Hello,

We rent practice equipment at public tennis courts and want our own portable, battery-powered tennis ball launcher. Players collect it from a locker beside the court, wheel it to the baseline and practise alone. We would take 2,000 a year and can pay about 650 euros each.

It should throw standard balls (65.4 to 68.6 mm, 58 g) at up to 110 km/h, with topspin or backspin, one every 2 seconds at the fastest. It must vary its shots by itself, from a flat drive at 10° to a lob at 50°, and by at least 15° to each side. The player sets it from a phone at the far baseline, 25 m away. We would like it to hold 100 balls.

Our depots charge 12 V packs. We need three hours of play per charge, at an average draw of 54 W.

The lockers are 360 mm wide, 520 mm deep and 770 mm high inside, and the machine goes in without balls and with its handle down. Ready to go, again without balls, it may weigh 18 kg at most, because our drivers lift it into vans. For towing, the handle must come up to at least 800 mm.

Renters are not gentle. The machine gets bumped over kerbs, hit by returned balls and left in the sun, and clay grit and felt fluff get into everything. It is used in dry weather only. Our mechanics repair on site with hand tools, so the covers should come off with no more than ten screws, and parts that wear must be adjustable or replaceable.

Please tell us plainly if any of this can't be had together.

Regards,
Equipment manager

The designer's answer:

### What a 110 km/h ball asks for

110 km/h is 30.6 m/s, so a 58 g ball takes ½ × 0.058 × 30.6² = 27 J and kicks back with 1.8 N s. One ball every 2 s is only 14 W of useful power. The difficulty is delivering 27 J within a few centimetres, so the energy has to be stored between shots.

A hundred balls weigh 57 N. With them and the pack, the machine comes to about 23 kg, which sets the loads for feet, pan drive and towing.

### Choosing the layout

| Question | Option | At the brief's limits | Result |
|---|---|---|---|
| Throwing | Air and a barrel | A 0.4 m barrel of 69 mm bore needs 18 kPa throughout, must swing with elevation, and gives no chosen spin | Out |
| | One wheel against a plate | The ball leaves at half the rim speed: 10,600 rpm on a 110 mm wheel, and spin in one sense only | Out |
| | Two opposed wheels | 5,300 rpm; a speed difference gives either spin | Chosen |
| Elevation | Tip the whole machine | At 50° the hopper pours out | Out |
| | Tilt a head inside the body | The hopper stays level; the feed must follow one motion | Chosen |
| Sweep | Turn the head in the body | 15° moves the ball 27 mm each way at a slot 100 mm ahead, and the feed must follow two motions | Out |
| | Turn the body on a foot plate | Battery and electronics turn too, so no cable crosses the joint | Chosen |
| Structure | Large moulded load-bearing halves | Big tools to pay off over 2,000 a year | Out |
| | Folded sheet frame, formed skins | Cheap tools, and a frame that works without its covers | Chosen |

The 650 euros decide the last row. They also keep motors, actuator, handle and bearings to catalogue items.

### Gripping the ball

The wheels are 110 mm across and 50 mm wide, with a 44 mm gap. A 66 mm ball touches them over 2 × √(88² − 77²) = 85 mm of travel. The mean thrust is therefore 27 / 0.085 = 320 N. At a tread friction of 0.7, each wheel must press with 320 / (2 × 0.7) = 230 N on average. I estimate a peak squeeze of 400 N at this gap, which should cover it.

Each wheel sits on the 12 mm shaft of its own 40 W motor, limited to 6,000 rpm. The squeeze acts 32 mm out from the middle of the motor's front bearing: 400 × 32 = 13 N m, or 75 MPa in the shaft. The treads are soft natural rubber and wear, so the lower motor's screws stand in slots that let it move up 3 mm.

### A head that takes its own squeeze

Each motor is screwed to a 2 mm plate in front and a 3 mm lever plate behind. A shaft and a 30 mm square beam are welded through both plates, so squeeze and recoil load them in their own planes. The beam runs on behind the lower wheel to a cheek that reaches forward to the left bearing.

The tilt axis lies 52 mm under the ball's line. Recoil peaks at 2 × 0.7 × 400 = 560 N, which gives 560 × 0.052 = 29 N m for a few milliseconds. The actuator's lever arm is shortest at 60° elevation, at 65 mm, so it sees about 450 N, plus 45 N from the head's weight. Its screw holds 750 N. To move the head it gives 150 × 0.065 = 9.7 N m there, against about 2.9 N m for a 4 kg head 74 mm off the axis.

### Turning the body

The body stands on a thrust bearing and four ball units at 135 mm radius. With 21 kg turning and a pessimistic friction of 0.1, it needs 206 × 0.1 × 0.135 = 2.8 N m. A worm gearmotor and a 5:1 gear pair give 5.4 N m at 24°/s. The worm holds the position, so there is no brake. Balls leave 62 mm beside the pan axis, so each shot also jerks the gears with up to 560 × 0.062 = 35 N m for a few milliseconds; that is 7 N m at a gearmotor rated at 1.2 N m. How much of it the body's inertia takes must be worked out and then tested; if too little, the pinion needs a slipping hub or the motor a stronger gearbox. Dowels and pilots set the gear centres, so nobody adjusts the mesh.

### One ball at a time

A disc with four 76 mm pockets turns under the heap. Five pockets at the same radius would leave only 1.6 mm between them, less than their two walls need. At 10 rpm four pockets bring a ball every 1.5 s. A full load dragging at a friction of 0.5 and a mean radius of 72 mm needs 2.1 N m; the gearmotor is rated at 2.5 N m. That is close, so a stalled disc backs off a quarter turn and tries again.

A spring wire holds the next ball off the drop hole. The falling ball lands in a chute on the head, whose track holds it against the upper wheel. That wheel rolls it into the gap at any elevation.

### Pieces, materials and processes

| Pieces | Material | Process | What it asks of the shape |
|---|---|---|---|
| Body shell, hopper | ABS, 3 mm | Vacuum forming, routing | Draft, no undercuts |
| Base plate; floor, uprights, deck | Steel DC01, 3 and 1.5 mm | Laser, bending where needed, powder coat | Straight bends, pressed-in nuts |
| Rear frame, ball guide, cradle | Aluminium 5052, 2 mm | Laser, bending | As above; saves mass |
| Head plate, lever, beam, cheek | Steel S355 | Laser or saw, welding | Parts that locate each other |
| Axle bracket | Steel S235, 3 mm | Laser, bending | Relieved bend ends |
| Pan sector; pinion | Steel S235; 11SMnPb30 | Laser and hobbing; turning and hobbing | Dowel seats for the hobbing fixture |
| Launch hubs, treads | Aluminium A380, natural rubber | Die casting and turning; moulded on | Rim true to bore |
| Chute, funnel; feed disc | ABS; PP | Injection moulding | Draft, even walls |
| Separator | Stainless spring steel 301 | Wire bending | Round bends |
| Feet | Aluminium 6061 | Turning | One chucking |
| Transport wheels | PA6, rubber | Moulding, tyre moulded on | A ridge that keys the tyre |

### Power and cables

The pack is 12 V, 16 Ah. Two wheel drives limited to 7 A and three small drives at 2.1 A make a 20 A peak, so plug, socket, fuse holder and switch are 30 A types. The switch cuts every drive, and a relay on the board then shorts each wheel motor, which brakes it. The relays' coils are fed ahead of a diode, so the coasting motors can't hold them in. The wheel motors' leads are clipped to the lever and arch over the actuator to the board, with slack for the full tilt. The aerial looks forward through the plastic shell, clear of the metal frame.

### Assembly and repair

Base, floor, uprights, head, actuator, rear frame and deck go together first, followed by power panel, wheels, handle, battery cradle and feed disc. The shell is open at the back and lifts off past the handle. Its 222 mm top opening clears the 216 mm disc. Four hopper screws and three hem screws free both covers. With the head on the bench, the lower motor and its wheel slide out together after four screws, and then the upper pair in the same way.

### Check against the brief

- **110 km/h:** to be tested. Each shot takes 0.9 × 0.055 N m s from a wheel of about 0.0007 kg m², or some 670 rpm, so the wheels must start at nearly 6,000 rpm, their limit. That leaves nothing for spin at full speed: the limit must rise towards the motors' 6,800 rpm. Dirty treads at a friction of 0.42 would need 380 N of mean squeeze, which isn't there. I expect about 90 km/h then, so treads need cleaning.
- **Topspin and backspin:** provided by the speed difference, but at full speed only with the higher limit; amount to be tested.
- **Ball every 2 s:** to be tested. The disc brings one every 1.5 s at its rated speed, but very rough or damp felt may stall it under a full hopper.
- **10 to 50°, 15° each side:** met, 5 to 60° and 20°.
- **Phone at 25 m:** to be tested.
- **100 balls:** missed. The disc drive is sized for them, but the hopper holds about 70. Thirty more need about 75 mm of height, and the locker leaves 70 mm. A hundred of the largest balls, 68.6 mm, fill the room of 112 at 66 mm, so 42 × 75 / 30 = 105 mm. The hopper therefore needs a rim that stands about 105 mm higher in play and folds into the empty hopper for the locker; it takes some of the 1.2 kg still free, and a trial filling must confirm its height. How it hinges on the curved, sloping edge, packs into the hopper and locks upright has yet to be worked out, and the model doesn't have it.
- **Three hours at 54 W:** 12 × 16 / 54 = 3.6 h; the average draw is to be tested.
- **Locker:** met, about 320 × 470 × 700 mm.
- **18 kg:** met, 15.9 kg plus a 0.9 kg pack.
- **Handle at 800 mm:** met, the grip's underside is at 917 mm.
- **Ten cover screws:** met, seven.
- **Wear:** met for the treads, by 3 mm of take-up and replaceable wheels; ball units, pan gears and separator unscrew for replacement, as does the feed disc once its stirrer's pin is driven out.
- **Kerbs, returned balls, sun and grit:** to be tested. The floor and base have grit holes and the ball units have dust seals, but the pan gears are open and the 125 mm transport wheels are small for high kerbs. The gears need a guard, and shell and hopper a UV-stable cap layer such as ASA, because plain ABS turns brittle in the sun; the model has neither yet.
- **650 euros:** not costed. Formed skins, folded sheet and catalogue drives serve it, but only a priced parts list at 2,000 a year can show it, and that is due before release.

One weakness the brief doesn't mention: fingers can reach the launch wheels through the open slot, and without their relays the wheels would coast after switching off. Renters need a clear warning, because an opening that lets a ball out also lets a hand in. The slot therefore leaves open only what the largest ball needs from 5 to 60°, with at least 8 mm to spare, and below it the shell covers the lower wheel. At 60° that wheel comes within 7 mm of the wall; with the shell's front 10 mm further back it would run 3 mm into it. Fingers still meet the upper wheel about 16 mm behind the opening at 5°, and the lower one about 23 mm behind it at 60°. No renter should get a machine before finger reach, stopping time and the ball speed past the slot's edges are tested, and a safety assessment accepts the reach that remains.

design.py (build123d, millimetres) builds the pieces and their assembly, and ends with product, the parts list, where each made piece names the folder of its shop programs. Its other words: bodies: what moves as one, the first standing still; joins: how the copies of a body hold; joints: a tree, each at 0 in the pose drawn; holds_by: the pair that keeps a setting, or hand, or load; flexible: thin and springy; loops: pins that close a linkage; couples: gears, screws, belts and cables; cables: drawn only; order: each copy with the way it comes from, and how far; show: about six seconds of the product at work; prop: only held or worked on; in_place: wound, tied or threaded where it sits; carries: the load of its use; yearly: how many are made in a year; spec: the ratings, loads, sizes and flows of such a product; drives: what moves each axis; tools: tool points with their payload. Part 1 of 3:

FILE: design.py
"""Portable two-wheel tennis ball launcher. Balls leave toward -y; the origin lies on the court under the pan axis."""
import math
from collections import namedtuple
from functools import cache

from build123d import *


# ---------------------------------------------------------------- axes
BALL_D, PASSAGE = 66, 76  # ITF tennis ball, and the clear width of its way
PAN_POSE, PAN_SWEEP = 5, 20
ELEVATION, ELEVATION_MIN, ELEVATION_MAX = 39, 5, 60
TILT_Y, TILT_Z = -120, 200  # close behind the slot, so that the wheels stay inside the shell at every elevation
BALL_X = -62  # the plane of the launch wheels
NIP = (52, 52)  # the gap lies so far behind the tilt axis, and so far above it
WHEEL_R, WHEEL_W = 55, 50
WHEEL_GAP, GAP_TAKE_UP = 44, 3  # squeezes the ball with about 400 N, for 110 km/h at a tread friction of 0.7; the lower motor moves up as the treads wear
WHEEL_OFFSET = WHEEL_R + WHEEL_GAP / 2
DISC_Y = 36
HANDLE_Y, HANDLE_X, HANDLE_TRAVEL = 192, 65, 375
AXLE_Y, AXLE_Z, TYRE_X = 203, 68, 128

# ---------------------------------------------------------------- shell and hopper
WALL, EDGE = 3, 6  # ABS skin; rounding where shell and hopper meet
HEM_Z, SEAM_Z, RIM_Z = 55, 412, 700
REAR_Y, REAR_DRAFT = 176, 2.6  # the frame's flat rear wall at the hem
SHELL_REAR_Y, PLUG_REAR = 160, 14  # the shell is open at the back, and lifts off past handle and wheels; its forming plug goes on behind the frame
HOPPER_REAR_Y, HOPPER_DRAFT = 155, 4  # the hopper's rear wall at the seam
REAR_RADII = (12, 6, 8)  # the step that makes room for the transport wheels
Row = namedtuple("Row", "z half front bow corner shoulder bay")  # a level outline: half width, front, its radius, corner radius, rear step
SKIRT = [Row(HEM_Z, 154, -200, 330, 40, 138, 112), Row(405, 138, -170, 330, 40, 131, 104)]  # its front covers the lower launch wheel, and clears it by 7 at the furthest elevation
CHEST = [Row(200, 142, -169, 310, 52, 132, 108), Row(350, 136, -135, 310, 52, 129, 104), Row(404, 134, -109, 310, 52, 128, 103)]
NECK = [Row(SEAM_Z, 129, -97, 365, 51, 126, 101), Row(435, 131, -99, 365, 51, 127, 103)]
BOWL = [Row(451, 142, -109, 378, 48, 133, 109), Row(580, 149, -143, 378, 48, 137, 113)]
BRIM = [Row(470, 147, -156, 280, 58, 136, 111), Row(RIM_Z, 160, -188, 280, 58, 144, 119)]
# Creases and rim as seen from the side: (y, z)
SKIRT_CREASE = [(-180, 168), (-120, 218), (-30, 283), (60, 353), (126, 385)]
CHEST_CREASE = [(-165, 209), (-110, 245), (-30, 294), (60, 365), (126, 393)]
BOWL_CREASE = [(-140, 577), (-90, 549), (-30, 521), (50, 487), (130, 467)]
BRIM_CREASE = [(-180, 623), (-120, 584), (-40, 536), (50, 497), (130, 476)]
RIM_LINE = [(-200, 703), (-188, RIM_Z), (-120, 681), (-40, 669), (50, 664), (140, 664), (200, 664)]
SLOT_X, SLOT_Z, SLOT_W, SLOT_H, SLOT_R = BALL_X, 293, 90, 176, 30  # little more than the balls need between the end elevations; a hand still gets in
WINDOWS, WINDOW_H = [(63, 103, 115), (40, 55, 63)], 20  # half span, and height of the ends and of the crown up along the hopper's rear wall
HEM_SCREW_Z, HEM_SCREW_Y, NOSE_SCREW_Z, HEM_WASHER = 72, 30, 75, (4.3, 12, 1)
DISC_OPENING = 222  # in shell and hopper, which lift off over the feed disc

# ---------------------------------------------------------------- base and pan drive
THIN, THICK, ALLOY = 1.5, 3, 2  # two steel sheets and one of aluminium
LEAD_IN = 0.4  # chamfer at bores and shaft ends
EDGE_BREAK = 0.3  # brushed onto the rims of large sheets that a hand meets
BASE_Z, BASE_CORNER, BASE_WAIST = 39, 26, 38  # the last: the angle at which the sides leave the ears
BASE_TOP = BASE_Z + THICK
FOOT_X, FOOT_Y, FOOT_D, FOOT_H, FOOT_NECK, PAD_H = 111, 118, 39, 16, 20, 3
FLOOR_Z = 60
FLOOR_TOP = FLOOR_Z + THIN
TRACK_R = 135  # circle of the ball units
MODULE, PINION_TEETH, SECTOR_TEETH, SECTOR_CUT, BACKLASH = 1.5, 22, 110, 17, 0.15
PINION_ANGLE, PINION_R = 75, MODULE * (PINION_TEETH + SECTOR_TEETH) / 2
GEAR_W, PINION_HUB_D, PINION_H, PINION_SCREW_Z = 6, 18, 15, 10.5
SECTOR_INNER, SECTOR_T, SECTOR_SCREW_R, SECTOR_SPREAD = 60, 5, 68, 19
DOWEL_D, DOWEL_PRESS, PILOT_PLAY = 4, 0.02, 0.15  # two dowels and two pilots set the gears' centres to 0.3
DOWEL_BORE, DOWEL_SLOT_W, DOWEL_SLOT_RUN = DOWEL_D + 0.01, DOWEL_D + 0.04, 1  # the sector's hole, and its slot along the dowels' line
STUD_FLANGE_D, STUD_FLANGE_H, STUD_COLLAR_D, STUD_PILOT_D, STUD_SCREW_R = 38, 5, 20, 10, 14
STUD_D, STUD_JOURNAL, STUD_THREAD, STUD_RELIEF = 11.97, 13.8, 13, 2  # runs in a 12 mm bush and a 51101 thrust bearing, with 0.8 of end play
THRUST_H, BUSH_D, BUSH_FLANGE = 9, 14, 1
STOP_R, STOP_PIN, STOP_SLOT_W, STOP_ANGLE = 60, (10, 25), 11, 21
HOME_R, HOME_ANGLE = 60, 14  # pan home sensor
DEBRIS_D, DEBRIS_PITCH = 30, 44
GEARBOX, GEARBOX_HOLES, GEARBOX_SHAFT, GEARBOX_PILOT = (58, 40, 36), [(x, y) for x in (-9, 33) for y in (-14, 14)], 18, 14  # 5840 worm gearmotor
SHAFT_D, SHAFT_FLAT = 8, 3  # the gearmotors' shafts: diameter, and from its axis to its flat

# ---------------------------------------------------------------- frame
UPRIGHT_X, UPRIGHT_FOOT, UPRIGHT_TOP = 114, 22, 405
UPRIGHT_OUTLINE = [(-118, FLOOR_TOP), (119, FLOOR_TOP), (119, UPRIGHT_TOP), (-58, UPRIGHT_TOP), (-102, 296), (-136, 226), (-136, 170), (-118, 110)]
UPRIGHT_WINDOWS = [[(-90, 86), (26, 86), (-90, 166)], [(-74, 190), (74, 84), (98, 84), (98, 190)], [(-76, 220), (34, 220), (34, 316), (-50, 316), (-76, 256)],
                   [(-4, 336), (98, 336), (98, 376), (-4, 376)], [(72, 210), (98, 210), (98, 316), (72, 316)]]  # the strut between the first two takes the recoil
DECK_TOP = SEAM_Z - WALL
DECK_Z = DECK_TOP - THIN
DECK_FRONT, DECK_SIDE, DECK_REAR_HALF, DECK_LIP = -82, (-58, 120), 92, 26
FRAME_TOP, FRAME_FOOT_Y, FRAME_FLANGE, FRAME_PLAY, FRAME_RELIEF = 405, 138, 24, 2, 8
SWING_R = 270  # the left flange is cut back so far from the tilt axis, for the chute
GUIDE_X, GUIDE_FRONT, GUIDE_TOP, GUIDE_LIFT, GUIDE_NOTCH = -12.5, 62, 396, 14, 7
RAMP_W, RAMP_V, FLAP = 84, (120, 342), [(145, 350), (119, 394)]
HEM_LIP, HEM_TAB = (-105, 115, 84), 20
BOARD_SIZE, BOARD_AT, BOARD_HOLES, BOARD_LIFT = (90, 130, 1.6), (48, 178), (80, 120), 10
BOARD_PLUGS = {"supply": (10, 56), "lamp": (27, 57), "feed": (-20, 57), "ball": (-39, 44), "upper": (38, 36), "lower": (38, 8),
               "upper speed": (-6, -15), "lower speed": (-6, -24), "tilt home": (39, -16), "tilt": (22, -57), "pan": (-2, -57), "pan home": (-24, -57)}
RADIO_AT = (-35, 6)  # the aerial's socket on the controller module
PANEL_SIZE, PANEL_AT, PANEL_SCREWS = (96, 118), 305, (80, 102)
PANEL_COLUMN, PANEL_WINDOW = 12, (38, 110)
SWITCH_V, LAMP_V, FUSE_V, SOCKET_V, SWITCH_CUT = 345, 321, 298, 267, (30, 22)
BATTERY, BATTERY_V, CRADLE_LIP, CRADLE_SIDE, CRADLE_RELIEF = (96, 95, 60), 116, 36, 30, 7
STRAP_W, STRAP_T, STRAP_AT, STRAP_NOTCH = 20, 1.5, 44, 3
AXLE_EAR_X, AXLE_EAR_H, AXLE_BRACKET_Z, AXLE_BRACKET_TOP, SHELF_HALF, SHELF_Y = 106, 40, 56, 113, 80, 208
UPPER_SHELF_Z, HANDLE_BRACKET_TOP = 368, 402

# ---------------------------------------------------------------- head; y runs back along the ball's line and z across it, from the tilt axis
PLATE_X, PLATE_T, CHUTE_X = BALL_X + PASSAGE / 2, 2, BALL_X - PASSAGE / 2
MOTOR_D, MOTOR_L, MOTOR_NOSE, MOTOR_SCREW_R, MOTOR_LEADS = 60, 80, (32, 12), 24, (70, 64)  # the nose holds the front bearing; the last: angle and height of the leads
MOTOR_X = PLATE_X + PLATE_T
MOTOR_SHAFT_D, KEY_L, KEY_W, KEY_SUNK, KEY_Z, KEYWAY_TO = 12, 16, 4, 2.5, 6, 7.8  # DIN 6885 A
FORKS = (-40, 0)  # the ways in which the motors slide out with their wheels; angles round a wheel run from straight down toward the back
HUB_R, HUB_WALL, HUB_BOSS_D, HUB_BOSS, HUB_WINDOW_D, BALANCE_LAND = 47, 3.5, 22, (-5, 27), 11, (32, 39, 1.5)
TREAD_EDGE = 2.5
BEAM, BEAM_WALL, BEAM_R, BEAM_Y, WELD_PLAY = 30, 2, 3, 126, 0.15  # square tube
CHEEK_X, CHEEK_W, CHEEK_WALL, CHEEK_R, CHEEK_NOSE = -91, 15, 1.5, 2.5, 18  # flat tube, as high as the beam
SPIGOT_D, STUB_SPIGOT_D, TILT_BAR_D, TILT_SHAFT_D, JOURNAL_D, JOURNAL_L = 12, 15, 20, 18, 11.98, 16  # journals for 12 mm flange bearings
BEARING_BOLTS = 48  # KFL001
LEVER_X, LEVER_L, LEVER_ANGLE, LEVER_BOSS_H, LEVER_FLAG = MOTOR_X + MOTOR_L, 77, 73, 10, (24, 95)  # the lever takes the whole stroke: the actuator's end switches stop the head before it meets shell or floor
CHUTE_WALL, CHUTE_RIB, CHUTE_DRAFT, CHUTE_TAB = 2.5, 3.4, 0.5, 5  # track and hood are ribs on the wall; half the length of their tabs, in degrees
CHUTE_ROOT, CHUTE_LEDGE = CHUTE_WALL / 2, 3.5  # the radius at the foot of ribs and wells; the wall reaches so far past a rib's middle
PINCH, TRACK_ARC, TAIL_R, TAIL_ARC = 64.5, (26, 62), 330, 19  # over this arc the track holds the smallest ball against the upper tread
HOOD_R, HOOD_ARC, HOOD_TABS = 59.5, (102, 230), (112, 214)
WELL_BORE, WELL_WALL = 10, 2
ANCHOR, EYE_W, STROKE, CLOSED_L = (80, 96), 16, 75, 172  # the actuator's rear pin (y, z)
BRACKET_X, BRACKET_FOOT = LEVER_X + LEVER_BOSS_H, 24

# ---------------------------------------------------------------- feeder
POCKETS, POCKET_R, DROP_ANGLE = 4, 66, 157
DISC_R, DISC_LIFT, DISC_H, DISC_WEB, DISC_WALL, POST_H = 108, 5, 44, 38, 2.5, 104
STIRRER_D, STIRRER_WIRE, STIRRER_L, STIRRER_Z, STIRRER_TAIL = 14, 2.5, 100, 91, 17
STIRRER_PIN, STIRRER_PIN_PRESS = (4, 28), 0.2
FUNNEL_R, FUNNEL_SLOPE, FUNNEL_COLLAR, FUNNEL_PLAY = 110, 35, 16, 2
FUNNEL_ROOT, FUNNEL_WELL_ROOT = WALL / 2, WALL / 4  # the radii under the cone, at the collar and at the wells
HEX_FLATS, HEX_L, HEX_PLAY, WELL_R = 19, 14, 0.3, 11.2  # the steel hub that drives the disc, and the well above it
TONGUE_X, TONGUE_Z, TONGUE_TIP, TONGUE_WIRE, TONGUE_LEG, TONGUE_BEND, TONGUE_EYE = -64, 481, 20, 3, 34, 8, 4.5
TONGUE_WASHER = (5.3, 15, 2)

# ---------------------------------------------------------------- handle and transport wheels
INNER_TUBE, OUTER_TUBE, OUTER_TOP, INNER_FOOT, INNER_TOP, SOCKET_DEPTH = (20, 12), (24, 16), 505, 440, 905, 15
GRIP_L, GRIP_W, GRIP_H, GRIP_Z, GRIP_ARCH, BUTTON = 172, 24, 16, 917, 6, (40, 14)
BLOCK, BLOCK_SCREW_X, TUBE_PRESS = (160, 22, 14), 36, 0.06
TYRE_R, TYRE_W, RIM_R, RIM_W, SPOKES, SPOKE_FORK, AXLE_SPACER = 62.5, 24, 50, 20, 6, 12, 10

# ---------------------------------------------------------------- the heap of balls in the hopper, from the bottom up
HEAP = [(107, -11, 504), (-108, -11, 504), (-90, 111, 504), (76, 125, 504), (0, -81, 504), (112, 69, 504), (64, -62, 504), (-64, -62, 504), (-113, 52, 525),
        (-38, 127, 542), (60, 9, 546), (35, 71, 546), (-32, 60, 546), (6, -30, 546), (-55, -2, 546), (110, -74, 550), (-113, -62, 550), (-39, -97, 555),
        (39, -97, 555), (104, 105, 561), (116, 40, 564), (-115, 103, 567), (-116, 1, 572), (21, 130, 573), (8, 24, 585), (64, -43, 587), (-79, 52, 592),
        (-64, -48, 593), (-105, -104, 601), (-67, 132, 602), (68, 66, 603), (0, -117, 605), (-14, 84, 605), (118, -11, 608), (1, -51, 609), (67, -119, 612),
        (119, -77, 616), (-43, 7, 625), (119, 103, 626), (60, 133, 627), (-119, -39, 629), (55, 7, 630), (-57, -135, 635), (-120, 28, 638), (-17, 135, 647),
        (54, -65, 649), (121, 41, 650), (-46, -72, 652), (-58, 67, 653), (11, 50, 656), (27, -144, 659), (-88, 125, 665), (108, -121, 665), (-121, -95, 665),
        (4, -16, 666), (69, 81, 668), (122, -37, 669), (-79, -15, 676), (-128, 76, 684), (35, 138, 688), (6, -88, 690), (75, 19, 692), (124, 109, 692),
        (-29, -145, 694), (-17, 93, 698), (-33, 27, 700), (-78, -72, 710), (47, -40, 710)]


# ================================================================ places
def tan(degrees):
    return math.tan(math.radians(degrees))


def polar(r, degrees, centre=(0, 0)):
    return centre[0] + r * math.cos(math.radians(degrees)), centre[1] + r * math.sin(math.radians(degrees))


def blend(knots, at):
    """The smooth curve through knots (place, value)."""
    return sum(value * math.prod((at - other) / (place - other) for other, _ in knots if other != place) for place, value in knots)


def seat(at, out, across=None):
    """A place whose z points out of the work."""
    return Plane(at, x_dir=across, z_dir=out).location


def rear_y(z, out=0):
    """The frame's rear wall at a height, or a plane that lies so far outside it."""
    return REAR_Y - (z - HEM_Z) * tan(REAR_DRAFT) + out / math.cos(math.radians(REAR_DRAFT))


def hopper_rear_y(z):
    return HOPPER_REAR_Y + (z - SEAM_Z) * tan(HOPPER_DRAFT)


def skirt(z, size):
    return blend([(row.z, getattr(row, size)) for row in SKIRT], z)


X, Y, Z = Vector(1, 0, 0), Vector(0, 1, 0), Vector(0, 0, 1)
REAR_OUT, REAR_UP = Y.rotate(Axis.X, REAR_DRAFT), Z.rotate(Axis.X, REAR_DRAFT)
HOPPER_OUT, HOPPER_UP = Y.rotate(Axis.X, -HOPPER_DRAFT), Z.rotate(Axis.X, -HOPPER_DRAFT)
SIDE_UP = {side: Vector(side * (SKIRT[1].half - SKIRT[0].half), 0, SKIRT[1].z - HEM_Z).normalized() for side in (-1, 1)}
SIDE_OUT = {side: Y.cross(up) * side for side, up in SIDE_UP.items()}
FRONT_UP = Vector(0, SKIRT[1].front - SKIRT[0].front, SKIRT[1].z - HEM_Z).normalized()
FRONT_OUT = X.cross(FRONT_UP)
TAB_SAG = (HEM_TAB / 2) ** 2 / (2 * SKIRT[0].bow)  # a flat tab behind the bowed front
FLIP = Rot(180, 0, 0)


def rear(x, v, out=0):
    """A place on the rear wall, v up along it; z points backward."""
    return seat(Vector(x, rear_y(0), 0) + REAR_UP * v + REAR_OUT * out, REAR_OUT, -X)


def inside_rear(x, v, depth):
    """A place inside the rear wall; z points forward."""
    return rear(x, v, -depth) * Rot(0, 180, 0)


def round_wheel(r, degrees):
    """A point of the head, from the upper wheel's axis."""
    return polar(r, degrees - 90, WHEEL_CENTRES[0])


def on_tail(r, degrees):
    """A point of the head, from the centre of the chute's tail, so far on from where the tail begins."""
    return polar(r, TRACK_ARC[1] + degrees - 90, round_wheel(CHUTE_R - TAIL_R, TRACK_ARC[1]))


def head_at(elevation):
    return Pos(0, TILT_Y, TILT_Z) * Rot(-elevation, 0, 0)


SHELL_BACK, HOPPER_BACK = Plane.XZ.offset(-SHELL_REAR_Y), Plane((0, HOPPER_REAR_Y, SEAM_Z), X, -HOPPER_OUT)
BASE = Rot(0, 0, -PAN_POSE)
HEAD = head_at(ELEVATION)
WHEEL_CENTRES = [(NIP[0], NIP[1] + way * WHEEL_OFFSET) for way in (1, -1)]
WHEELS = [HEAD * Pos(BALL_X, *centre) * Rot(0, 90, 0) * Rot(0, 0, fork) for centre, fork in zip(WHEEL_CENTRES, FORKS)]
MOTORS = [wheel * Pos(0, 0, MOTOR_X - BALL_X) for wheel in WHEELS]
CHUTE = HEAD * Plane.YZ.offset(CHUTE_X).location
CHUTE_R = WHEEL_R + PINCH + (CHUTE_RIB - PASSAGE * tan(CHUTE_DRAFT)) / 2  # the middle of the track's rib
WELL_OUT = WELL_BORE / 2 + WELL_WALL
WELL_LEDGE = WELL_OUT + CHUTE_ROOT + 0.5
CHUTE_WELLS = [round_wheel(CHUTE_R + WELL_OUT - 0.5, 47), on_tail(TAIL_R + WELL_OUT - 0.5, TAIL_ARC - 4)]
LEVER_PIN = polar(LEVER_L, LEVER_ANGLE)
ACTUATOR_X = BRACKET_X + THICK + EYE_W / 2
REAR_PIN, FRONT_PIN = Vector(ACTUATOR_X, *ANCHOR), (HEAD * Pos(ACTUATOR_X, *LEVER_PIN)).position
PUSH, ACTUATOR_L = (FRONT_PIN - REAR_PIN).normalized(), (FRONT_PIN - REAR_PIN).length
ACTUATOR = seat(REAR_PIN, PUSH, X)
PAN_MOTOR = Pos(*polar(PINION_R, PINION_ANGLE), FLOOR_TOP) * Rot(0, 0, -90)
PAN_TURN = Rot(0, 0, 90 + PINION_ANGLE + 180 / PINION_TEETH + PAN_POSE * SECTOR_TEETH / PINION_TEETH)
PINION = PAN_MOTOR * Pos(0, 0, BASE_TOP + 1 - FLOOR_TOP) * PAN_TURN
SECTOR = Pos(0, 0, BASE_TOP) * Rot(0, 0, PINION_ANGLE)
FEED_MOTOR = Pos(0, DISC_Y, DECK_Z) * FLIP
DISC = Pos(0, DISC_Y, DECK_TOP + DISC_LIFT)
FEED_HUB = Pos(0, DISC_Y, DECK_Z + GEARBOX_SHAFT - HEX_L) * Rot(0, 0, -90)
STIRRER = DISC * seat((-STIRRER_TAIL, 0, STIRRER_Z), X, Y)
FUNNEL = DISC * Pos(0, 0, DISC_H)
DROP = polar(POCKET_R, DROP_ANGLE, (0, DISC_Y))
FEET = [(x * FOOT_X, y * FOOT_Y) for y in (-1, 1) for x in (-1, 1)]
BALL_UNITS = [polar(TRACK_R, 45 + 90 * k) for k in range(4)]
UPRIGHTS = [Pos(-UPRIGHT_X, 0, 0), Pos(UPRIGHT_X - THIN, 0, 0)]
TILT_BEARINGS = [seat((side * UPRIGHT_X, TILT_Y, TILT_Z), X * side, Z) for side in (-1, 1)]
TRANSPORT = [seat((side * TYRE_X, AXLE_Y, AXLE_Z), X * side, Z) for side in (-1, 1)]
BOARD = inside_rear(*BOARD_AT, BOARD_LIFT)
PANEL = rear(0, PANEL_AT)
SWITCH, LAMP, FUSE, SOCKET = (rear(PANEL_COLUMN, v, THIN) for v in (SWITCH_V, LAMP_V, FUSE_V, SOCKET_V))
CRADLE = rear(0, BATTERY_V)
TONGUE = Pos(TONGUE_X, hopper_rear_y(TONGUE_Z) - (WALL + TONGUE_WIRE / 2) / HOPPER_OUT.Y, TONGUE_Z)
SENSOR_L, SENSOR_GAP = 56, 1.5  # M8 barrel sensors; each place is the middle of the sensing face, z along the barrel
PAN_SENSOR = Pos(*polar(HOME_R, HOME_ANGLE), BASE_TOP + SENSOR_GAP)
TILT_SENSOR = seat((head_at(ELEVATION_MIN) * Pos(LEVER_X + THICK + SENSOR_GAP, *LEVER_FLAG)).position, X, Z)
BALL_SENSOR = seat((GUIDE_X - 6, 73, 384), X, Z)
SENSOR_SHEETS = [(PAN_SENSOR, FLOOR_Z - PAN_SENSOR.position.Z, THIN), (TILT_SENSOR, UPRIGHT_X - THIN - TILT_SENSOR.position.X, THIN),
                 (BALL_SENSOR, GUIDE_X - ALLOY - BALL_SENSOR.position.X, ALLOY)]
# Stuck-on cable clips, each with its cables along its x, the aerial, and the grommets of its lead and the tilt home sensor's
CLIP_EYE, GROMMET_HOLE, LEAD_PITCH = 6, 7, 4  # the last: from a launch motor's lead to its pickup's cable
CLIPS = {"upper": ("Tilt lever-1", HEAD * seat((LEVER_X, 110, 94), -X, (0, *polar(1, 70)))), "lower": ("Tilt lever-1", HEAD * seat((LEVER_X, 126, 50), -X, (0, *polar(1, 62)))),
         "pan": ("Pan gearmotor-1", PAN_MOTOR * seat((10, 0, GEARBOX[2]), Z, -X)), "guide": ("Ball guide-1", seat((GUIDE_X, 104, 284), X, -Z)),
         "upright": ("Upright-2", seat((UPRIGHT_X - THIN, 84, 326), -X, Y))}
AERIAL, AERIAL_D = seat((UPRIGHT_X - THIN, -54, 368), -X, Z), 6.35  # it looks forward through the shell, clear of the frame
GROMMETS = [seat((UPRIGHT_X - THIN, y, z), X, Z) for y, z in ((-70, 320), (-26, 352))]

# Screws: thread, length
# Every screw and set screw that has no lock nut goes in with threadlocker, save those of hem, hopper, panel and board.
Screws = namedtuple("Screws", "d length grip seats")
UPRIGHT_FOOT_HOLES = [(THIN - UPRIGHT_FOOT + 8, y) for y in (-107, 0, 109)]
UPRIGHT_SCREWS = Screws(5, 6, 2 * THIN, [at * Pos(*hole, FLOOR_TOP + THIN) for at in UPRIGHTS for hole in UPRIGHT_FOOT_HOLES])
FRAME_SCREWS = Screws(5, 6, ALLOY + THIN, [Pos(x, FRAME_FOOT_Y + 9, FLOOR_TOP + ALLOY) for x in (-72, 0, 72)])
ANCHOR_SCREWS = Screws(5, 8, THICK + THIN, [Pos(BRACKET_X - 13, ANCHOR[0] + y, FLOOR_TOP + THICK) for y in (-24, -4)])
DECK_SCREWS = Screws(5, 6, 2 * THIN, [seat((side * UPRIGHT_X, y, DECK_TOP - 15), X * side) for side in (-1, 1) for y in (-36, 100)])
BEARING_SCREWS = Screws(6, 12, 6 + THIN, [at * Pos(way * BEARING_BOLTS / 2, 0, 6) for at in TILT_BEARINGS for way in (-1, 1)])
HEM_SCREWS = Screws(4, 10, HEM_WASHER[2] + WALL + THIN, [seat((side * skirt(HEM_SCREW_Z, "half"), HEM_SCREW_Y, HEM_SCREW_Z), SIDE_OUT[side]) * Pos(0, 0, HEM_WASHER[2]) for side in (-1, 1)])
NOSE_SCREWS = Screws(4, 10, HEM_SCREWS.grip + TAB_SAG, [seat((0, skirt(NOSE_SCREW_Z, "front"), NOSE_SCREW_Z), FRONT_OUT) * Pos(0, 0, HEM_WASHER[2])])
AXLE_BRACKET_SCREWS = Screws(5, 8, THICK + ALLOY, [rear(x, v, THICK) for x in (-82, 82) for v in (76, 104)])
HANDLE_BRACKET_SCREWS = Screws(5, 10, THICK + ALLOY + THIN, [rear(x, 392, THICK) for x in (-66, 0, 66)])
PANEL_SCREW_SET = Screws(4, 6, THIN + ALLOY, [rear(x * PANEL_SCREWS[0] / 2, PANEL_AT + v * PANEL_SCREWS[1] / 2, THIN) for x in (-1, 1) for v in (-1, 1)])
CRADLE_HOLES = [(0, 48), (0, 78)]
CRADLE_SCREWS = Screws(5, 8, 2 * ALLOY, [CRADLE * Pos(*hole, ALLOY) for hole in CRADLE_HOLES])
LOWER_HANDLE_SCREWS, UPPER_HANDLE_SCREWS = (Screws(5, 20, BLOCK[2] + THICK, [Pos(side * BLOCK_SCREW_X, HANDLE_Y + 3, z + THICK + BLOCK[2]) for side in (-1, 1)]) for z in (AXLE_BRACKET_Z, UPPER_SHELF_Z))
HOPPER_HOLES = [(side * x, y) for x, y in ((95, -48), (83, 132)) for side in (-1, 1)]
HOPPER_SCREWS = Screws(5, 20, 3 * WALL + THIN, [Pos(*hole, SEAM_Z + 2 * WALL) for hole in HOPPER_HOLES])  # long enough for both skins at the sheet's full 5
TONGUE_SCREWS = Screws(5, 16, WALL + TONGUE_WIRE + TONGUE_WASHER[2], [TONGUE * seat(HOPPER_UP * up + X * TONGUE_EYE + HOPPER_OUT * (WALL + TONGUE_WIRE / 2), HOPPER_OUT) for up in (TONGUE_LEG - 18, TONGUE_LEG)])
SECTOR_HOLES = [polar(SECTOR_SCREW_R, angle) for angle in (-SECTOR_SPREAD, 0, SECTOR_SPREAD)]
SECTOR_SCREWS = Screws(4, 12, SECTOR_T + THICK, [BASE * SECTOR * Pos(*hole, SECTOR_T) for hole in SECTOR_HOLES])
DOWEL_HOLES = [Pos(*polar(SECTOR_SCREW_R, way * SECTOR_SPREAD * 0.6)) for way in (-1, 1)]
STUD_HOLES = [polar(STUD_SCREW_R, 180 + 120 * k) for k in range(3)]
STUD_SCREWS = Screws(4, 6, THIN, [Pos(*hole, FLOOR_TOP) for hole in STUD_HOLES])
STOP_SCREWS = Screws(6, 12, THICK, [BASE * Pos(*polar(STOP_R, 180), BASE_Z) * FLIP])
PAN_MOTOR_SCREWS, FEED_MOTOR_SCREWS = (Screws(4, 8, THIN, [at * Pos(*hole, -THIN) * FLIP for hole in GEARBOX_HOLES]) for at in (PAN_MOTOR, FEED_MOTOR))
MOTOR_HOLES = [(0, way * MOTOR_SCREW_R) for way in (-1, 1)]
MOTOR_SCREWS = Screws(5, 10, PLATE_T, [at * Pos(*hole, -PLATE_T) * FLIP for at in MOTORS for hole in MOTOR_HOLES])
TIE_SCREWS = Screws(5, 10, THICK, [at * Pos(*hole, MOTOR_L + THICK) for at in MOTORS for hole in MOTOR_HOLES])
CHUTE_SCREWS = Screws(4, 8, WALL + PLATE_T, [CHUTE * Pos(*well, PASSAGE - WALL) * FLIP for well in CHUTE_WELLS])
BOARD_CORNERS = [(x * BOARD_HOLES[0] / 2, y * BOARD_HOLES[1] / 2) for x in (-1, 1) for y in (-1, 1)]
BOARD_SCREWS = Screws(3, 6, BOARD_SIZE[2], [BOARD * Pos(*corner, BOARD_SIZE[2]) for corner in BOARD_CORNERS])
GUIDE_SCREWS = Screws(4, 8, ALLOY, [inside_rear(x, v, GUIDE_LIFT + ALLOY) for x in (-86, -34) for v in (136, 310)])
CLEARANCE = {3: 3.4, 4: 4.5, 5: 5.5, 6: 6.6, 8: 8.5, 10: 10.5}
CLINCH = {4: (5.4, 7.9, 2), 5: (6.4, 8.7, 2), 6: (8.7, 11, 4)}  # self-clinching nuts: shank, body, height
STANDOFF_D = {3: 4.2, 4: 7.1}  # self-clinching


def nut_seats(screws):
    return [at * Pos(0, 0, -screws.grip) * FLIP for at in screws.seats]


# ================================================================ features that many pieces share
LOW = (Align.CENTER, Align.CENTER, Align.MIN)
HIGH = (Align.CENTER, Align.CENTER, Align.MAX)


def bores(seats, d, reach=10):
    """Holes through what lies within reach of each seat."""
    with Locations(*seats):
        Cylinder(d / 2, 2 * reach, mode=Mode.SUBTRACT)


def clear_holes(*sets, place=Location()):
    for screws in sets:
        bores([place.inverse() * at * Pos(0, 0, -screws.grip / 2) for at in screws.seats], CLEARANCE[screws.d], screws.grip / 2 + 1)


def clinch_holes(*sets, place=Location()):
    for screws in sets:
        bores([place.inverse() * at for at in nut_seats(screws)], CLINCH[screws.d][0], THICK + 0.5)


def rounded(points, radius):
    """A polygon with round corners; radius is one size, or one for each corner (0: sharp)."""
    radii = radius if isinstance(radius, list) else [radius] * len(points)
    face = Face(Wire.make_polygon(points))
    face = face if face.normal_at().Z > 0 else -face
    for point, r in zip(points, radii):
        if r:
            face = face.fillet_2d(r, [face.vertices().sort_by_distance(Vector(point))[0]])
    return face


def leg(start, end, way, inward, length, t, corner=3):
    """A flat flange that runs along way from the outside corner start-end."""
    start, end = Vector(start), Vector(end)
    across, half = way.cross(inward), (end - start).length / 2
    outline = rounded([(-half, 0), (half, 0), (half, length), (-half, length)], [0, 0, corner, corner])
    extrude(Plane((start + end) / 2, x_dir=across, z_dir=inward) * outline, t, dir=inward)


def bend(start, end, first, second, t, r=None, relief=False):
    """Turns the sharp outside corner start-end, whose legs run along first and second, into a bend of inside radius r."""
    start, run, r = Vector(start), Vector(end) - Vector(start), r or t
    half = math.radians(first.get_angle(second)) / 2
    setback, middle = (r + t) / math.tan(half), (first + second).normalized()
    centre = start + middle * (r + t) / math.sin(half)
    a, b = ((start + way * setback - centre).normalized() for way in (first, second))
    corner = Face(Wire.make_polygon([centre, centre + a * (r + 2 * t), start - middle * 2 * t, centre + b * (r + 2 * t)]))
    add(Solid.extrude(corner, run), mode=Mode.SUBTRACT)
    if relief:
        width, depth = run.normalized() * 1.5 * t, setback + 2 * t
        for root in (start - width, start + run):
            root -= (first + second) * t
            notch = Face(Wire.make_polygon([root, root + first * depth, root + (first + second) * depth, root + second * depth]))
            add(Solid.extrude(notch, width), mode=Mode.SUBTRACT)
    arcs = [Edge.make_three_point_arc(centre + a * size, centre - middle * size, centre + b * size) for size in (r, r + t)]
    add(Solid.extrude(Face(Wire([*arcs, *(Edge.make_line(centre + way * r, centre + way * (r + t)) for way in (a, b))])), run))


def break_rim(sheet):
    """Breaks both edges of a bent sheet's outline. Its two largest faces are the sides of the web; the rim runs on from them over bends and flanges."""
    with BuildPart() as brushed:
        add(sheet)
        skins, rim = list(brushed.faces().sort_by(SortBy.AREA)[-2:]), []
        for skin in skins:
            for edge in skin.outer_wire().edges():
                beyond = next(face for face in brushed.faces() if face != skin and edge in face.edges())
                if beyond.normal_at(edge @ 0.5).dot(skin.normal_at(edge @ 0.5)) < 0.9:
                    rim.append(edge)
                elif beyond not in skins:
                    skins.append(beyond)
        chamfer(rim, EDGE_BREAK)
    return brushed.part


def turned(points):
    """Revolves an outline of (radius, z) about z."""
    revolve(Plane.XZ * Face(Wire.make_polygon(points)), Axis.Z)


def teeth(count, cut):
    """Involute flanks, tips and roots of cut teeth about +x, out of a wheel of count teeth."""
    pitch, pressure = MODULE * count / 2, math.radians(20)
    base, tip, root = pitch * math.cos(pressure), pitch + MODULE, pitch - 1.25 * MODULE
    involute = lambda angle: math.tan(angle) - angle
    half = lambda r: math.degrees((math.pi * MODULE / 2 - BACKLASH) / (2 * pitch) + involute(pressure) - involute(math.acos(min(base / r, 1))))
    radii, edges = [root + (tip - root) * k / 6 for k in range(7)], []
    for k in range(cut):
        at = (k - (cut - 1) // 2) * 360 / count
        edges += [Edge.make_spline([Vector(polar(r, at + way * half(r))) for r in radii]) for way in (-1, 1)]
        edges.append(Edge.make_three_point_arc(*(polar(tip, at + way * half(tip)) for way in (-1, 0, 1))))
        if k < cut - 1 or cut == count:
            edges.append(Edge.make_three_point_arc(*(polar(root, angle) for angle in (at + half(root), at + 180 / count, at + 360 / count - half(root)))))
    return edges, root, (cut - 1) / 2 * 360 / count + half(root)


# ================================================================ the formed skins
def plan(row, back, inset=0):
    """A level outline as runs of points, each run an arc or a line, from the bowed front round to the right."""
    half, front, bow, corner = row.half - inset, row.front + inset, row.bow - inset, row.corner - inset
    shoulder, bay, back = row.shoulder - inset, row.bay - inset, back - inset
    outer, hollow, last = REAR_RADII[0] - inset, REAR_RADII[1] + inset, REAR_RADII[2] - inset
    swing = math.degrees(math.asin((half - corner) / (bow - corner)))
    arc = lambda centre, r, a, b: [Vector(polar(r, a + (b - a) * k / 6, centre)) for k in range(7)]
    line = lambda a, b: [a + (b - a) * k / 6 for k in range(7)]
    arcs = [arc(polar(bow - corner, swing - 90, (0, front + bow)), corner, swing - 90, 0), arc((half - outer, shoulder - outer), outer, 0, 90),
            arc((bay + hollow, shoulder + hollow), hollow, 270, 180), arc((bay - last, back - last), last, 0, 90)]
    right = [run for a, b in zip(arcs, arcs[1:]) for run in (a, line(a[-1], b[0]))] + arcs[-1:]
    left = [[Vector(-p.X, p.Y) for p in run[::-1]] for run in right[::-1]]
    return [arc((0, front + bow), bow, -90 - swing, swing - 90), *right, line(right[-1][-1], left[0][0]), *left]


def plan_face(row, back, inset):
    runs = plan(row, back, inset)
    return Face(Wire([Edge.make_line(run[0], run[-1]) if (run[0] + run[-1] - run[3] * 2).length < 0.001 else Edge.make_three_point_arc(*run[::3]) for run in runs]))


def ring(rows, back, height, inset=0):
    """Where the wall through rows reaches a height: a number, or a function of y."""
    plans = [[(p.X, p.Y) for run in plan(row, back(row.z), inset) for p in run[:-1]] for row in rows]
    points = []
    for column in zip(*plans):
        z = rows[0].z
        for _ in range(12):
            x, y = (blend([(row.z, p[axis]) for row, p in zip(rows, column)], z) for axis in (0, 1))
            z = height(y) if callable(height) else height
        points.append(Vector(x, y, z))
    return points


def crease(knots, top=0, share=0):
    """The height of a crease, or of a line that lies a share of the way from it to top."""
    return lambda y: blend(knots, min(y, knots[-1][0])) * (1 - share) + top * share


def rolled_edge(wall, corner, flat):
    """Rings that round the corner between a wall and a level face."""
    return [[a * (1 - t) ** 2 + b * 2 * t * (1 - t) + c * t * t for a, b, c in zip(wall, corner, flat)] for t in (0, 0.25, 0.5, 0.75, 1)]


def skin(bands, wall=0):
    """The solid inside bands of rings, from the open end to the closed one; with wall, the room inside that skin."""
    rings = [bands[0][0]] + [points for band in bands for points in band[1:]]
    way = math.copysign(1, rings[-1][0].Z - rings[0][0].Z)
    if wall:
        inner = []
        for k, points in enumerate(rings):
            inner.append([])
            for i, p in enumerate(points):
                along = (points[(i + 1) % len(points)] - p).normalized() + (p - points[i - 1]).normalized()
                before, after = ((along.cross(rings[j + 1][i] - rings[j][i]) * way).normalized() if j + 1 < len(rings) else Z * way for j in (max(k - 1, 0), k))
                move = (before + after) / (1 + before.dot(after)) if k else Vector(after.X, after.Y) / (1 - after.Z ** 2)
                inner[-1].append(p - move * wall)
        rings = inner
    wires = [Wire([Edge.make_spline((points * 2)[i:i + 7], parameters=list(range(7))) for i in range(0, len(points), 6)]) for points in rings]
    faces, k = [Face(wires[0]), Face(wires[-1])], 0
    for band in bands:
        faces += Shell.make_loft(wires[k:k + len(band)], ruled=len(band) == 2).faces()
        k += len(band) - 1
    return Solid(Shell(faces))


@cache
def shell_skin(wall=0, past=0):
    back = lambda z: rear_y(z, PLUG_REAR)
    low, high = ring(SKIRT, back, crease(SKIRT_CREASE)), SEAM_Z - EDGE
    chest = [ring(CHEST, back, crease(CHEST_CREASE, high, share / 3)) for share in range(4)]
    edge = rolled_edge(chest[-1], ring(CHEST, back, SEAM_Z), ring(CHEST, back, SEAM_Z, EDGE))
    return skin([[ring(SKIRT, back, HEM_Z - past), low], [low, chest[0]], chest, edge], wall)


@cache
def hopper_skin(wall=0, past=0):
    back = hopper_rear_y
    steps = [ring(BRIM, back, RIM_Z + 1 + past), ring(BRIM, back, crease(BRIM_CREASE)), ring(BOWL, back, crease(BOWL_CREASE)),
             ring(BOWL, back, BOWL[0].z), ring(NECK, back, NECK[1].z), ring(NECK, back, SEAM_Z + EDGE)]
    edge = rolled_edge(steps[-1], ring(NECK, back, SEAM_Z), ring(NECK, back, SEAM_Z, EDGE))
    return skin([*zip(steps, steps[1:]), edge], wall)


def rim_line():
    return Edge.make_spline([Vector(0, y, z) for y, z in RIM_LINE])


def exit_slot():
    with BuildSketch() as slot:
        with Locations((SLOT_X, SLOT_Z)):
            RectangleRounded(SLOT_W, SLOT_H, SLOT_R)
    return slot.sketch


def hopper_windows():
    with BuildSketch() as windows:
        for half, end, crown in WINDOWS:
            SlotArc(Edge.make_three_point_arc((-half, end), (0, crown), (half, end)), WINDOW_H)
    return windows.sketch


SHELL_SCREWS = (HEM_SCREWS, NOSE_SCREWS, HOPPER_SCREWS)


def make_body_shell():
    with BuildPart() as shell:
        add(shell_skin())
        add(shell_skin(WALL, 5), mode=Mode.SUBTRACT)
        split(bisect_by=SHELL_BACK)
        extrude(SHELL_BACK.offset(200) * exit_slot(), 200, mode=Mode.SUBTRACT)
        bores([Pos(0, DISC_Y, SEAM_Z)], DISC_OPENING)
        clear_holes(*SHELL_SCREWS)
    return shell.part


def make_hopper():
    with BuildPart() as hopper:
        add(hopper_skin())
        add(hopper_skin(WALL, 5), mode=Mode.SUBTRACT)
        rim = rim_line()
        above = Wire.make_polygon([rim @ 1, rim @ 1 + Z * 60, rim @ 0 + Z * 60, rim @ 0], close=False)
        extrude(Face(Wire([rim, *above.edges()])), 200, both=True, mode=Mode.SUBTRACT)
        extrude(HOPPER_BACK.offset(200) * hopper_windows(), 200, mode=Mode.SUBTRACT)
        bores([Pos(0, DISC_Y, SEAM_Z)], DISC_OPENING)
        clear_holes(HOPPER_SCREWS, TONGUE_SCREWS)
    return hopper.part


# ================================================================ base and pan drive
def make_base_plate():
    with BuildPart() as plate:
        with BuildSketch(Plane.XY.offset(BASE_Z)):
            with BuildLine():  # an ear at each foot, and hollow sides between them
                ear = ThreePointArc(*(polar(BASE_CORNER, angle, (FOOT_X, FOOT_Y)) for angle in (-BASE_WAIST, 45, 90 + BASE_WAIST)))
                TangentArc(ear @ 1, (-(ear @ 1).X, (ear @ 1).Y), tangent=ear % 1)
                TangentArc(ear @ 0, ((ear @ 0).X, -(ear @ 0).Y), tangent=-(ear % 0))
                mirror(ear, Plane.YZ)
                add(edges(), rotation=180)
            make_face()
            with Locations((-46, 58), (-44, -58), (0, -58), (50, -34)):  # let grit fall through
                Circle(DEBRIS_D / 2, mode=Mode.SUBTRACT)
            home = Edge.make_three_point_arc(*(polar(HOME_R, HOME_ANGLE + 7 + k * PAN_SWEEP / 3) for k in range(3)))
            SlotArc(home, 14, mode=Mode.SUBTRACT)  # the home sensor reads the end of this window
            Circle(BUSH_D / 2, mode=Mode.SUBTRACT)
        extrude(amount=THICK)
        with Locations((0, 0, BASE_Z)):
            Cone(BUSH_D / 2 + LEAD_IN, BUSH_D / 2, LEAD_IN, align=LOW, mode=Mode.SUBTRACT)
        bores([Pos(*foot, BASE_Z) for foot in FEET], CLEARANCE[10])
        bores([Pos(*unit, BASE_Z) for unit in BALL_UNITS], CLEARANCE[6])
        bores([SECTOR * hole for hole in DOWEL_HOLES], DOWEL_D - DOWEL_PRESS)
        clear_holes(STOP_SCREWS, place=BASE)
        clinch_holes(SECTOR_SCREWS, place=BASE)
    return plate.part


FOOT_TOP = BASE_Z - 8.4 - PAD_H  # up to the M10 nut


def foot_outline():
    r, neck = FOOT_D / 2, FOOT_NECK / 2
    return [(0, FOOT_TOP), (neck - 0.5, FOOT_TOP), (neck, FOOT_TOP - 0.5), (neck, FOOT_H + 4), (neck + 2, FOOT_H + 2), (r - 1, FOOT_H), (r, FOOT_H - 1), (r, 0.5), (r - 0.5, 0), (0, 0)]


def make_foot():
    with BuildPart() as foot:
        turned(foot_outline())
        Hole(5)  # M10
    return foot.part


STUD_COLLAR_Z = BASE_TOP + THRUST_H - FLOOR_Z
STUD_END_Z = STUD_COLLAR_Z - STUD_JOURNAL
STUD_TIP_Z = STUD_END_Z - STUD_THREAD


def stud_outline():
    """From the tip: M8 thread, relief, journal, collar, flange and pilot."""
    r, root, collar, flange, pilot = STUD_D / 2, 3.2, STUD_COLLAR_D / 2, STUD_FLANGE_D / 2, STUD_PILOT_D / 2
    return [(0, STUD_TIP_Z), (root, STUD_TIP_Z), (4, STUD_TIP_Z + 0.8), (4, STUD_END_Z - STUD_RELIEF), (root, STUD_END_Z - STUD_RELIEF), (root, STUD_END_Z),
            (r - 0.5, STUD_END_Z), (r, STUD_END_Z + 0.5), (r, STUD_COLLAR_Z), (collar, STUD_COLLAR_Z), (collar, -STUD_FLANGE_H), (flange - 0.5, -STUD_FLANGE_H),
            (flange, 0.5 - STUD_FLANGE_H), (flange, 0), (pilot, 0), (pilot, THIN - 0.4), (pilot - 0.4, THIN), (0, THIN)]


def make_pivot_stud():
    """Its flange lies under the floor at z = 0."""
    with BuildPart() as stud:
        turned(stud_outline())
        with Locations(*STUD_HOLES):
            Hole(2)  # M4
    return stud.part


def sector_plate(rim, r, span):
    """A fan with three screw holes. rim: its outer edges, which end at radius r, span to each side."""
    with BuildPart() as plate:
        with BuildSketch():
            sides = [Edge.make_line(polar(r, way * span), polar(SECTOR_INNER, way * span)) for way in (-1, 1)]
            add(Face(Wire([*rim, *sides, Edge.make_three_point_arc(*(polar(SECTOR_INNER, way * span) for way in (-1, 0, 1)))])))
            with Locations(*SECTOR_HOLES):
                Circle(CLEARANCE[5] / 2, mode=Mode.SUBTRACT)
        extrude(amount=SECTOR_T, dir=Z)
    return plate.part


def make_pan_sector():
    """Two dowels locate it, on the hobbing fixture and on the base: one in a hole, and one in a slot that takes up the error of their distance."""
    with BuildPart() as sector:
        add(sector_plate(*teeth(SECTOR_TEETH, SECTOR_CUT)))
        bores(DOWEL_HOLES[:1], DOWEL_BORE)
        with BuildSketch():
            with Locations(DOWEL_HOLES[1]):
                SlotCenterToCenter(DOWEL_SLOT_RUN, DOWEL_SLOT_W, rotation=90)
        extrude(amount=SECTOR_T, mode=Mode.SUBTRACT)
    return sector.part


def make_pan_pinion():
    with BuildPart() as pinion:
        extrude(Face(Wire(teeth(PINION_TEETH, PINION_TEETH)[0])), GEAR_W, dir=Z)
        Cylinder(PINION_HUB_D / 2, PINION_H, align=LOW)
        bores([Pos(0, 0, 0)], SHAFT_D, PINION_H)
        chamfer(pinion.faces().sort_by(Axis.Z)[-1].edges(), LEAD_IN)
        bores([seat((PINION_HUB_D / 2, 0, PINION_SCREW_Z), X)], 5, PINION_HUB_D / 2)  # M5
    return pinion.part


# ================================================================ chassis
def make_chassis_floor():
    side_x = skirt(FLOOR_Z, "half") - WALL / SIDE_OUT[1].X
    front_y = skirt(FLOOR_Z, "front") - (WALL + TAB_SAG) / FRONT_OUT.Y
    with BuildPart() as floor:
        with BuildSketch(Plane.XY.offset(FLOOR_Z)):
            add(plan_face(SKIRT[0], REAR_Y, WALL + 2))
            with Locations((0, (HEM_LIP[0] + HEM_LIP[1]) / 2)):
                Rectangle(2 * side_x, HEM_LIP[1] - HEM_LIP[0])
            with Locations((0, front_y + 5)):
                Rectangle(HEM_TAB, 10)
            stop = [polar(STOP_R, 180 + way * STOP_ANGLE) for way in (-1, 0, 1)]
            SlotArc(Edge.make_three_point_arc(*stop), STOP_SLOT_W, mode=Mode.SUBTRACT)
            # Grit holes, clear of the ball units' track
            grid = [(i * DEBRIS_PITCH, j * DEBRIS_PITCH + 12) for i in range(-2, 3) for j in range(-4, 3)]
            busy = [(0, 0), *stop, polar(HOME_R, HOME_ANGLE), *((at.position.X, at.position.Y) for at in PAN_MOTOR_SCREWS.seats + ANCHOR_SCREWS.seats), (88, 12)]
            on_track = lambda x, y: abs(math.hypot(x, y) - TRACK_R) < 24 and x != 0
            with Locations(*[p for p in grid if min(math.dist(p, q) for q in busy) > 28 and not on_track(*p) and math.hypot(*p) < 160]):
                Circle(DEBRIS_D / 2, mode=Mode.SUBTRACT)
        extrude(amount=THIN)
        for side in (-1, 1):
            ends = [(side * side_x, y, FLOOR_Z) for y in HEM_LIP[:2]]
            leg(*ends, SIDE_UP[side], -SIDE_OUT[side], HEM_LIP[2] - FLOOR_Z, THIN)
            bend(*ends, X * -side, SIDE_UP[side], THIN, relief=True)
        ends = [(side * HEM_TAB / 2, front_y, FLOOR_Z) for side in (-1, 1)]
        leg(*ends, FRONT_UP, -FRONT_OUT, HEM_LIP[2] - FLOOR_Z, THIN)
        bend(*ends, Y, FRONT_UP, THIN, relief=True)
        bores([Pos(0, 0, FLOOR_Z)], STUD_PILOT_D + PILOT_PLAY)
        bores([PAN_MOTOR], GEARBOX_PILOT + PILOT_PLAY)
        bores([PAN_SENSOR], CLEARANCE[8], 20)
        clear_holes(STUD_SCREWS, PAN_MOTOR_SCREWS)
        clinch_holes(UPRIGHT_SCREWS, FRAME_SCREWS, ANCHOR_SCREWS, HEM_SCREWS, NOSE_SCREWS)
    return floor.part

def upright_sheet():
    """One piece serves both sides. The head's shaft slides into the slot from the front."""
    with BuildPart() as upright:
        with BuildSketch(Plane.YZ):
            add(rounded(UPRIGHT_OUTLINE, [0, 0, 4, 8, 20, 20, 20, 20]))
            for window in UPRIGHT_WINDOWS:
                add(rounded(window, 10), mode=Mode.SUBTRACT)
            with Locations((TILT_Y - 20, TILT_Z)):
                SlotCenterToCenter(40, TILT_SHAFT_D + 4, mode=Mode.SUBTRACT)
        extrude(amount=THIN)
        ends = [(THIN, *corner) for corner in UPRIGHT_OUTLINE[:2]]
        leg(*ends, -X, Z, UPRIGHT_FOOT, THIN)
        bend(*ends, -X, Z, THIN)
        clear_holes(UPRIGHT_SCREWS, DECK_SCREWS, place=UPRIGHTS[1])
        clinch_holes(BEARING_SCREWS, place=UPRIGHTS[1])
        bores([UPRIGHTS[1].inverse() * TILT_SENSOR], CLEARANCE[8], SENSOR_L)
        bores([UPRIGHTS[1].inverse() * at for at in GROMMETS], GROMMET_HOLE)
        bores([UPRIGHTS[1].inverse() * AERIAL], AERIAL_D + 0.35)
    return upright.part


def make_upright():
    return break_rim(upright_sheet())


def make_deck():
    half, back = UPRIGHT_X - THIN, rear_y(DECK_TOP, -ALLOY)
    with BuildPart() as deck:
        with BuildSketch(Plane.XY.offset(DECK_Z)):
            right = [(half - 30, DECK_FRONT), (half - 6, DECK_SIDE[0]), (half, DECK_SIDE[0]), (half, DECK_SIDE[1]), (DECK_REAR_HALF, DECK_SIDE[1]), (DECK_REAR_HALF, back)]
            add(rounded(right + [(-x, y) for x, y in right[::-1]], [10, 2, 0, 0, 4, 0, 0, 4, 0, 0, 2, 10]))
            with Locations(DROP):
                Circle(PASSAGE / 2, mode=Mode.SUBTRACT)
        extrude(amount=THIN)
        for side in (-1, 1):
            ends = [(side * half, y, DECK_TOP) for y in DECK_SIDE]
            leg(*ends, -Z, X * -side, DECK_LIP, THIN)
            bend(*ends, X * -side, -Z, THIN)
        ends = [(side * DECK_REAR_HALF, back, DECK_TOP) for side in (-1, 1)]
        leg(*ends, -REAR_UP, -REAR_OUT, DECK_LIP, THIN)
        bend(*ends, -Y, -REAR_UP, THIN)
        bores([FEED_MOTOR], GEARBOX_PILOT + PILOT_PLAY)
        clear_holes(FEED_MOTOR_SCREWS)
        clinch_holes(DECK_SCREWS, HANDLE_BRACKET_SCREWS, HOPPER_SCREWS)
    return deck.part


def rear_frame_sheet():
    """The machine's back. It carries handle, wheels, battery and board; its flanges lie inside the shell's open edges."""
    wall, edge = Plane(rear(0, 0)), lambda side, z: Vector(side * (skirt(z, "bay") - WALL - FRAME_PLAY), rear_y(z), z)
    flanges = {side: [edge(side, z) for z in (FLOOR_TOP + FRAME_RELIEF, FRAME_TOP)] for side in (-1, 1)}
    inward = {side: (high - low).normalized().cross(REAR_OUT) * side for side, (low, high) in flanges.items()}
    low, high = (end + inward[1] * FRAME_RELIEF for end in flanges[1])
    ends = [Vector(side * low.X, rear_y(FLOOR_TOP), FLOOR_TOP) for side in (-1, 1)]
    with BuildPart() as frame:
        with BuildSketch(wall):
            half = [tuple(wall.to_local_coords(point))[:2] for point in (ends[1], low, *flanges[1], high)]
            add(rounded(half + [(-x, v) for x, v in half[::-1]], [0, 2, 0, 0, 0, 0, 0, 0, 2, 0]))
            with Locations((-PANEL_COLUMN, PANEL_AT)):
                RectangleRounded(*PANEL_WINDOW, 8, mode=Mode.SUBTRACT)
        extrude(amount=-ALLOY)
        leg(*ends, -Y, Z, ends[0].Y - FRAME_FOOT_Y, ALLOY)
        bend(*ends, -Y, REAR_UP, ALLOY)
        for side, ends in flanges.items():
            leg(*ends, -REAR_OUT, inward[side], FRAME_FLANGE, ALLOY, 6)
            bend(*ends, -REAR_OUT, inward[side], ALLOY)
        bores([seat((flanges[-1][0].X, TILT_Y, TILT_Z), inward[-1])], 2 * SWING_R)
        for screws in (BOARD_SCREWS, GUIDE_SCREWS):
            bores(screws.seats, STANDOFF_D[screws.d], 20)
        clear_holes(FRAME_SCREWS, HANDLE_BRACKET_SCREWS)
        clinch_holes(AXLE_BRACKET_SCREWS, PANEL_SCREW_SET, CRADLE_SCREWS)
    return frame.part


def make_rear_frame():
    return break_rim(rear_frame_sheet())


def make_ball_guide():
    """Keeps the falling ball off the electrics. Its ramp and flap stand close behind the chute's tail at every elevation."""
    ramp = [Vector(GUIDE_X, *tuple(inside_rear(0, v, GUIDE_LIFT).position)[1:]) for v in RAMP_V]
    flanges = [(low, high, (low - high).normalized().cross(X)) for low, high in (ramp, [Vector(GUIDE_X, *p) for p in FLAP])]
    with BuildPart() as guide:
        with BuildSketch(Plane.YZ.offset(GUIDE_X - ALLOY)):
            edges = [tuple(point)[1:] for low, high, ahead in flanges for point in (low + ahead * GUIDE_NOTCH, low, high, high + ahead * GUIDE_NOTCH)]
            outline = [(edges[0][0] - 30, edges[0][1]), *edges, (edges[-1][0] - 8, GUIDE_TOP), (GUIDE_FRONT, GUIDE_TOP), (GUIDE_FRONT, 250)]
            add(rounded(outline, [10, 0, 0, 0, 1.5, 1.5, 0, 0, 0, 6, 6, 20]))
        extrude(amount=ALLOY)
        for low, high, ahead in flanges:
            leg(low, high, -X, ahead, RAMP_W, ALLOY)
            bend(low, high, -X, ahead, ALLOY)
        clear_holes(GUIDE_SCREWS)
        bores([BALL_SENSOR], CLEARANCE[8])
    return guide.part


def make_actuator_bracket():
    y, z = ANCHOR
    with BuildPart() as bracket:
        with BuildSketch(Plane.YZ.offset(BRACKET_X)):
            add(rounded([(y - 33, FLOOR_TOP), (y + 14, FLOOR_TOP), (y + 14, z + 11), (y - 11, z + 11), (y - 11, z - 15), (y - 33, z - 15)], [0, 0, 10, 10, 4, 3]))
        extrude(amount=THICK)
        ends = [(BRACKET_X + THICK, y + step, FLOOR_TOP) for step in (-33, 14)]
        leg(*ends, -X, Z, BRACKET_FOOT, THICK)
        bend(*ends, -X, Z, THICK)
        bores([seat((BRACKET_X, y, z), X)], 6.2)
        clear_holes(ANCHOR_SCREWS)
    return bracket.part


def make_axle_bracket():
    back = lambda x, z: Vector(x, rear_y(z), z)
    with BuildPart() as bracket:
        with BuildSketch(Plane(rear(0, 0))):
            low, ear, top = ((back(0, z) - rear(0, 0).position).length for z in (AXLE_BRACKET_Z, AXLE_BRACKET_Z + AXLE_EAR_H, AXLE_BRACKET_TOP))
            right = [(SHELF_HALF, low), (SHELF_HALF, low + 9), (AXLE_EAR_X - 14, low + 9), (AXLE_EAR_X - 14, low), (AXLE_EAR_X, low), (AXLE_EAR_X, ear), (AXLE_EAR_X - 14, ear), (AXLE_EAR_X - 14, top)]
            add(rounded(right + [(-x, v) for x, v in right[::-1]], [0, 2, 2, 0, 0, 0, 2, 6, 6, 2, 0, 0, 0, 2, 2, 0]))
        extrude(amount=THICK)
        ends = [back(side * SHELF_HALF, AXLE_BRACKET_Z) for side in (-1, 1)]
        leg(*ends, Y, Z, SHELF_Y - ends[0].Y, THICK)
        bend(*ends, Y, REAR_UP, THICK)
        for side in (-1, 1):
            ends = [back(side * AXLE_EAR_X, AXLE_BRACKET_Z + rise) for rise in (0, AXLE_EAR_H)]
            leg(*ends, REAR_OUT, X * -side, AXLE_Y + 12 - ends[0].Y, THICK, 9)
            bend(*ends, REAR_OUT, X * -side, THICK)
        bores([seat((side * AXLE_EAR_X, AXLE_Y, AXLE_Z), X) for side in (-1, 1)], 8.3)
        clear_holes(AXLE_BRACKET_SCREWS)
        clinch_holes(LOWER_HANDLE_SCREWS)
    return bracket.part


def make_handle_bracket():
    with BuildPart() as bracket:
        ends = [Vector(side * SHELF_HALF, rear_y(UPPER_SHELF_Z), UPPER_SHELF_Z) for side in (-1, 1)]
        leg(*ends, REAR_UP, REAR_OUT, HANDLE_BRACKET_TOP - UPPER_SHELF_Z, THICK)
        with BuildSketch(Plane.XY.offset(UPPER_SHELF_Z)):
            notch_x, notch_y = HANDLE_X - OUTER_TUBE[0] / 2 - 2, HANDLE_Y - OUTER_TUBE[1] / 2 - 2
            right = [(SHELF_HALF, ends[0].Y), (SHELF_HALF, notch_y), (notch_x, notch_y), (notch_x, SHELF_Y)]
            add(rounded(right + [(-x, y) for x, y in right[::-1]], [0, 3, 2, 3, 3, 2, 3, 0]))
        extrude(amount=THICK)
        bend(*ends, Y, REAR_UP, THICK)
        clear_holes(HANDLE_BRACKET_SCREWS)
        clinch_holes(UPPER_HANDLE_SCREWS)
    return bracket.part


CRADLE_HALF = BATTERY[0] / 2 + 0.5 + ALLOY
SHELF_EDGE = CRADLE_HALF - CRADLE_RELIEF
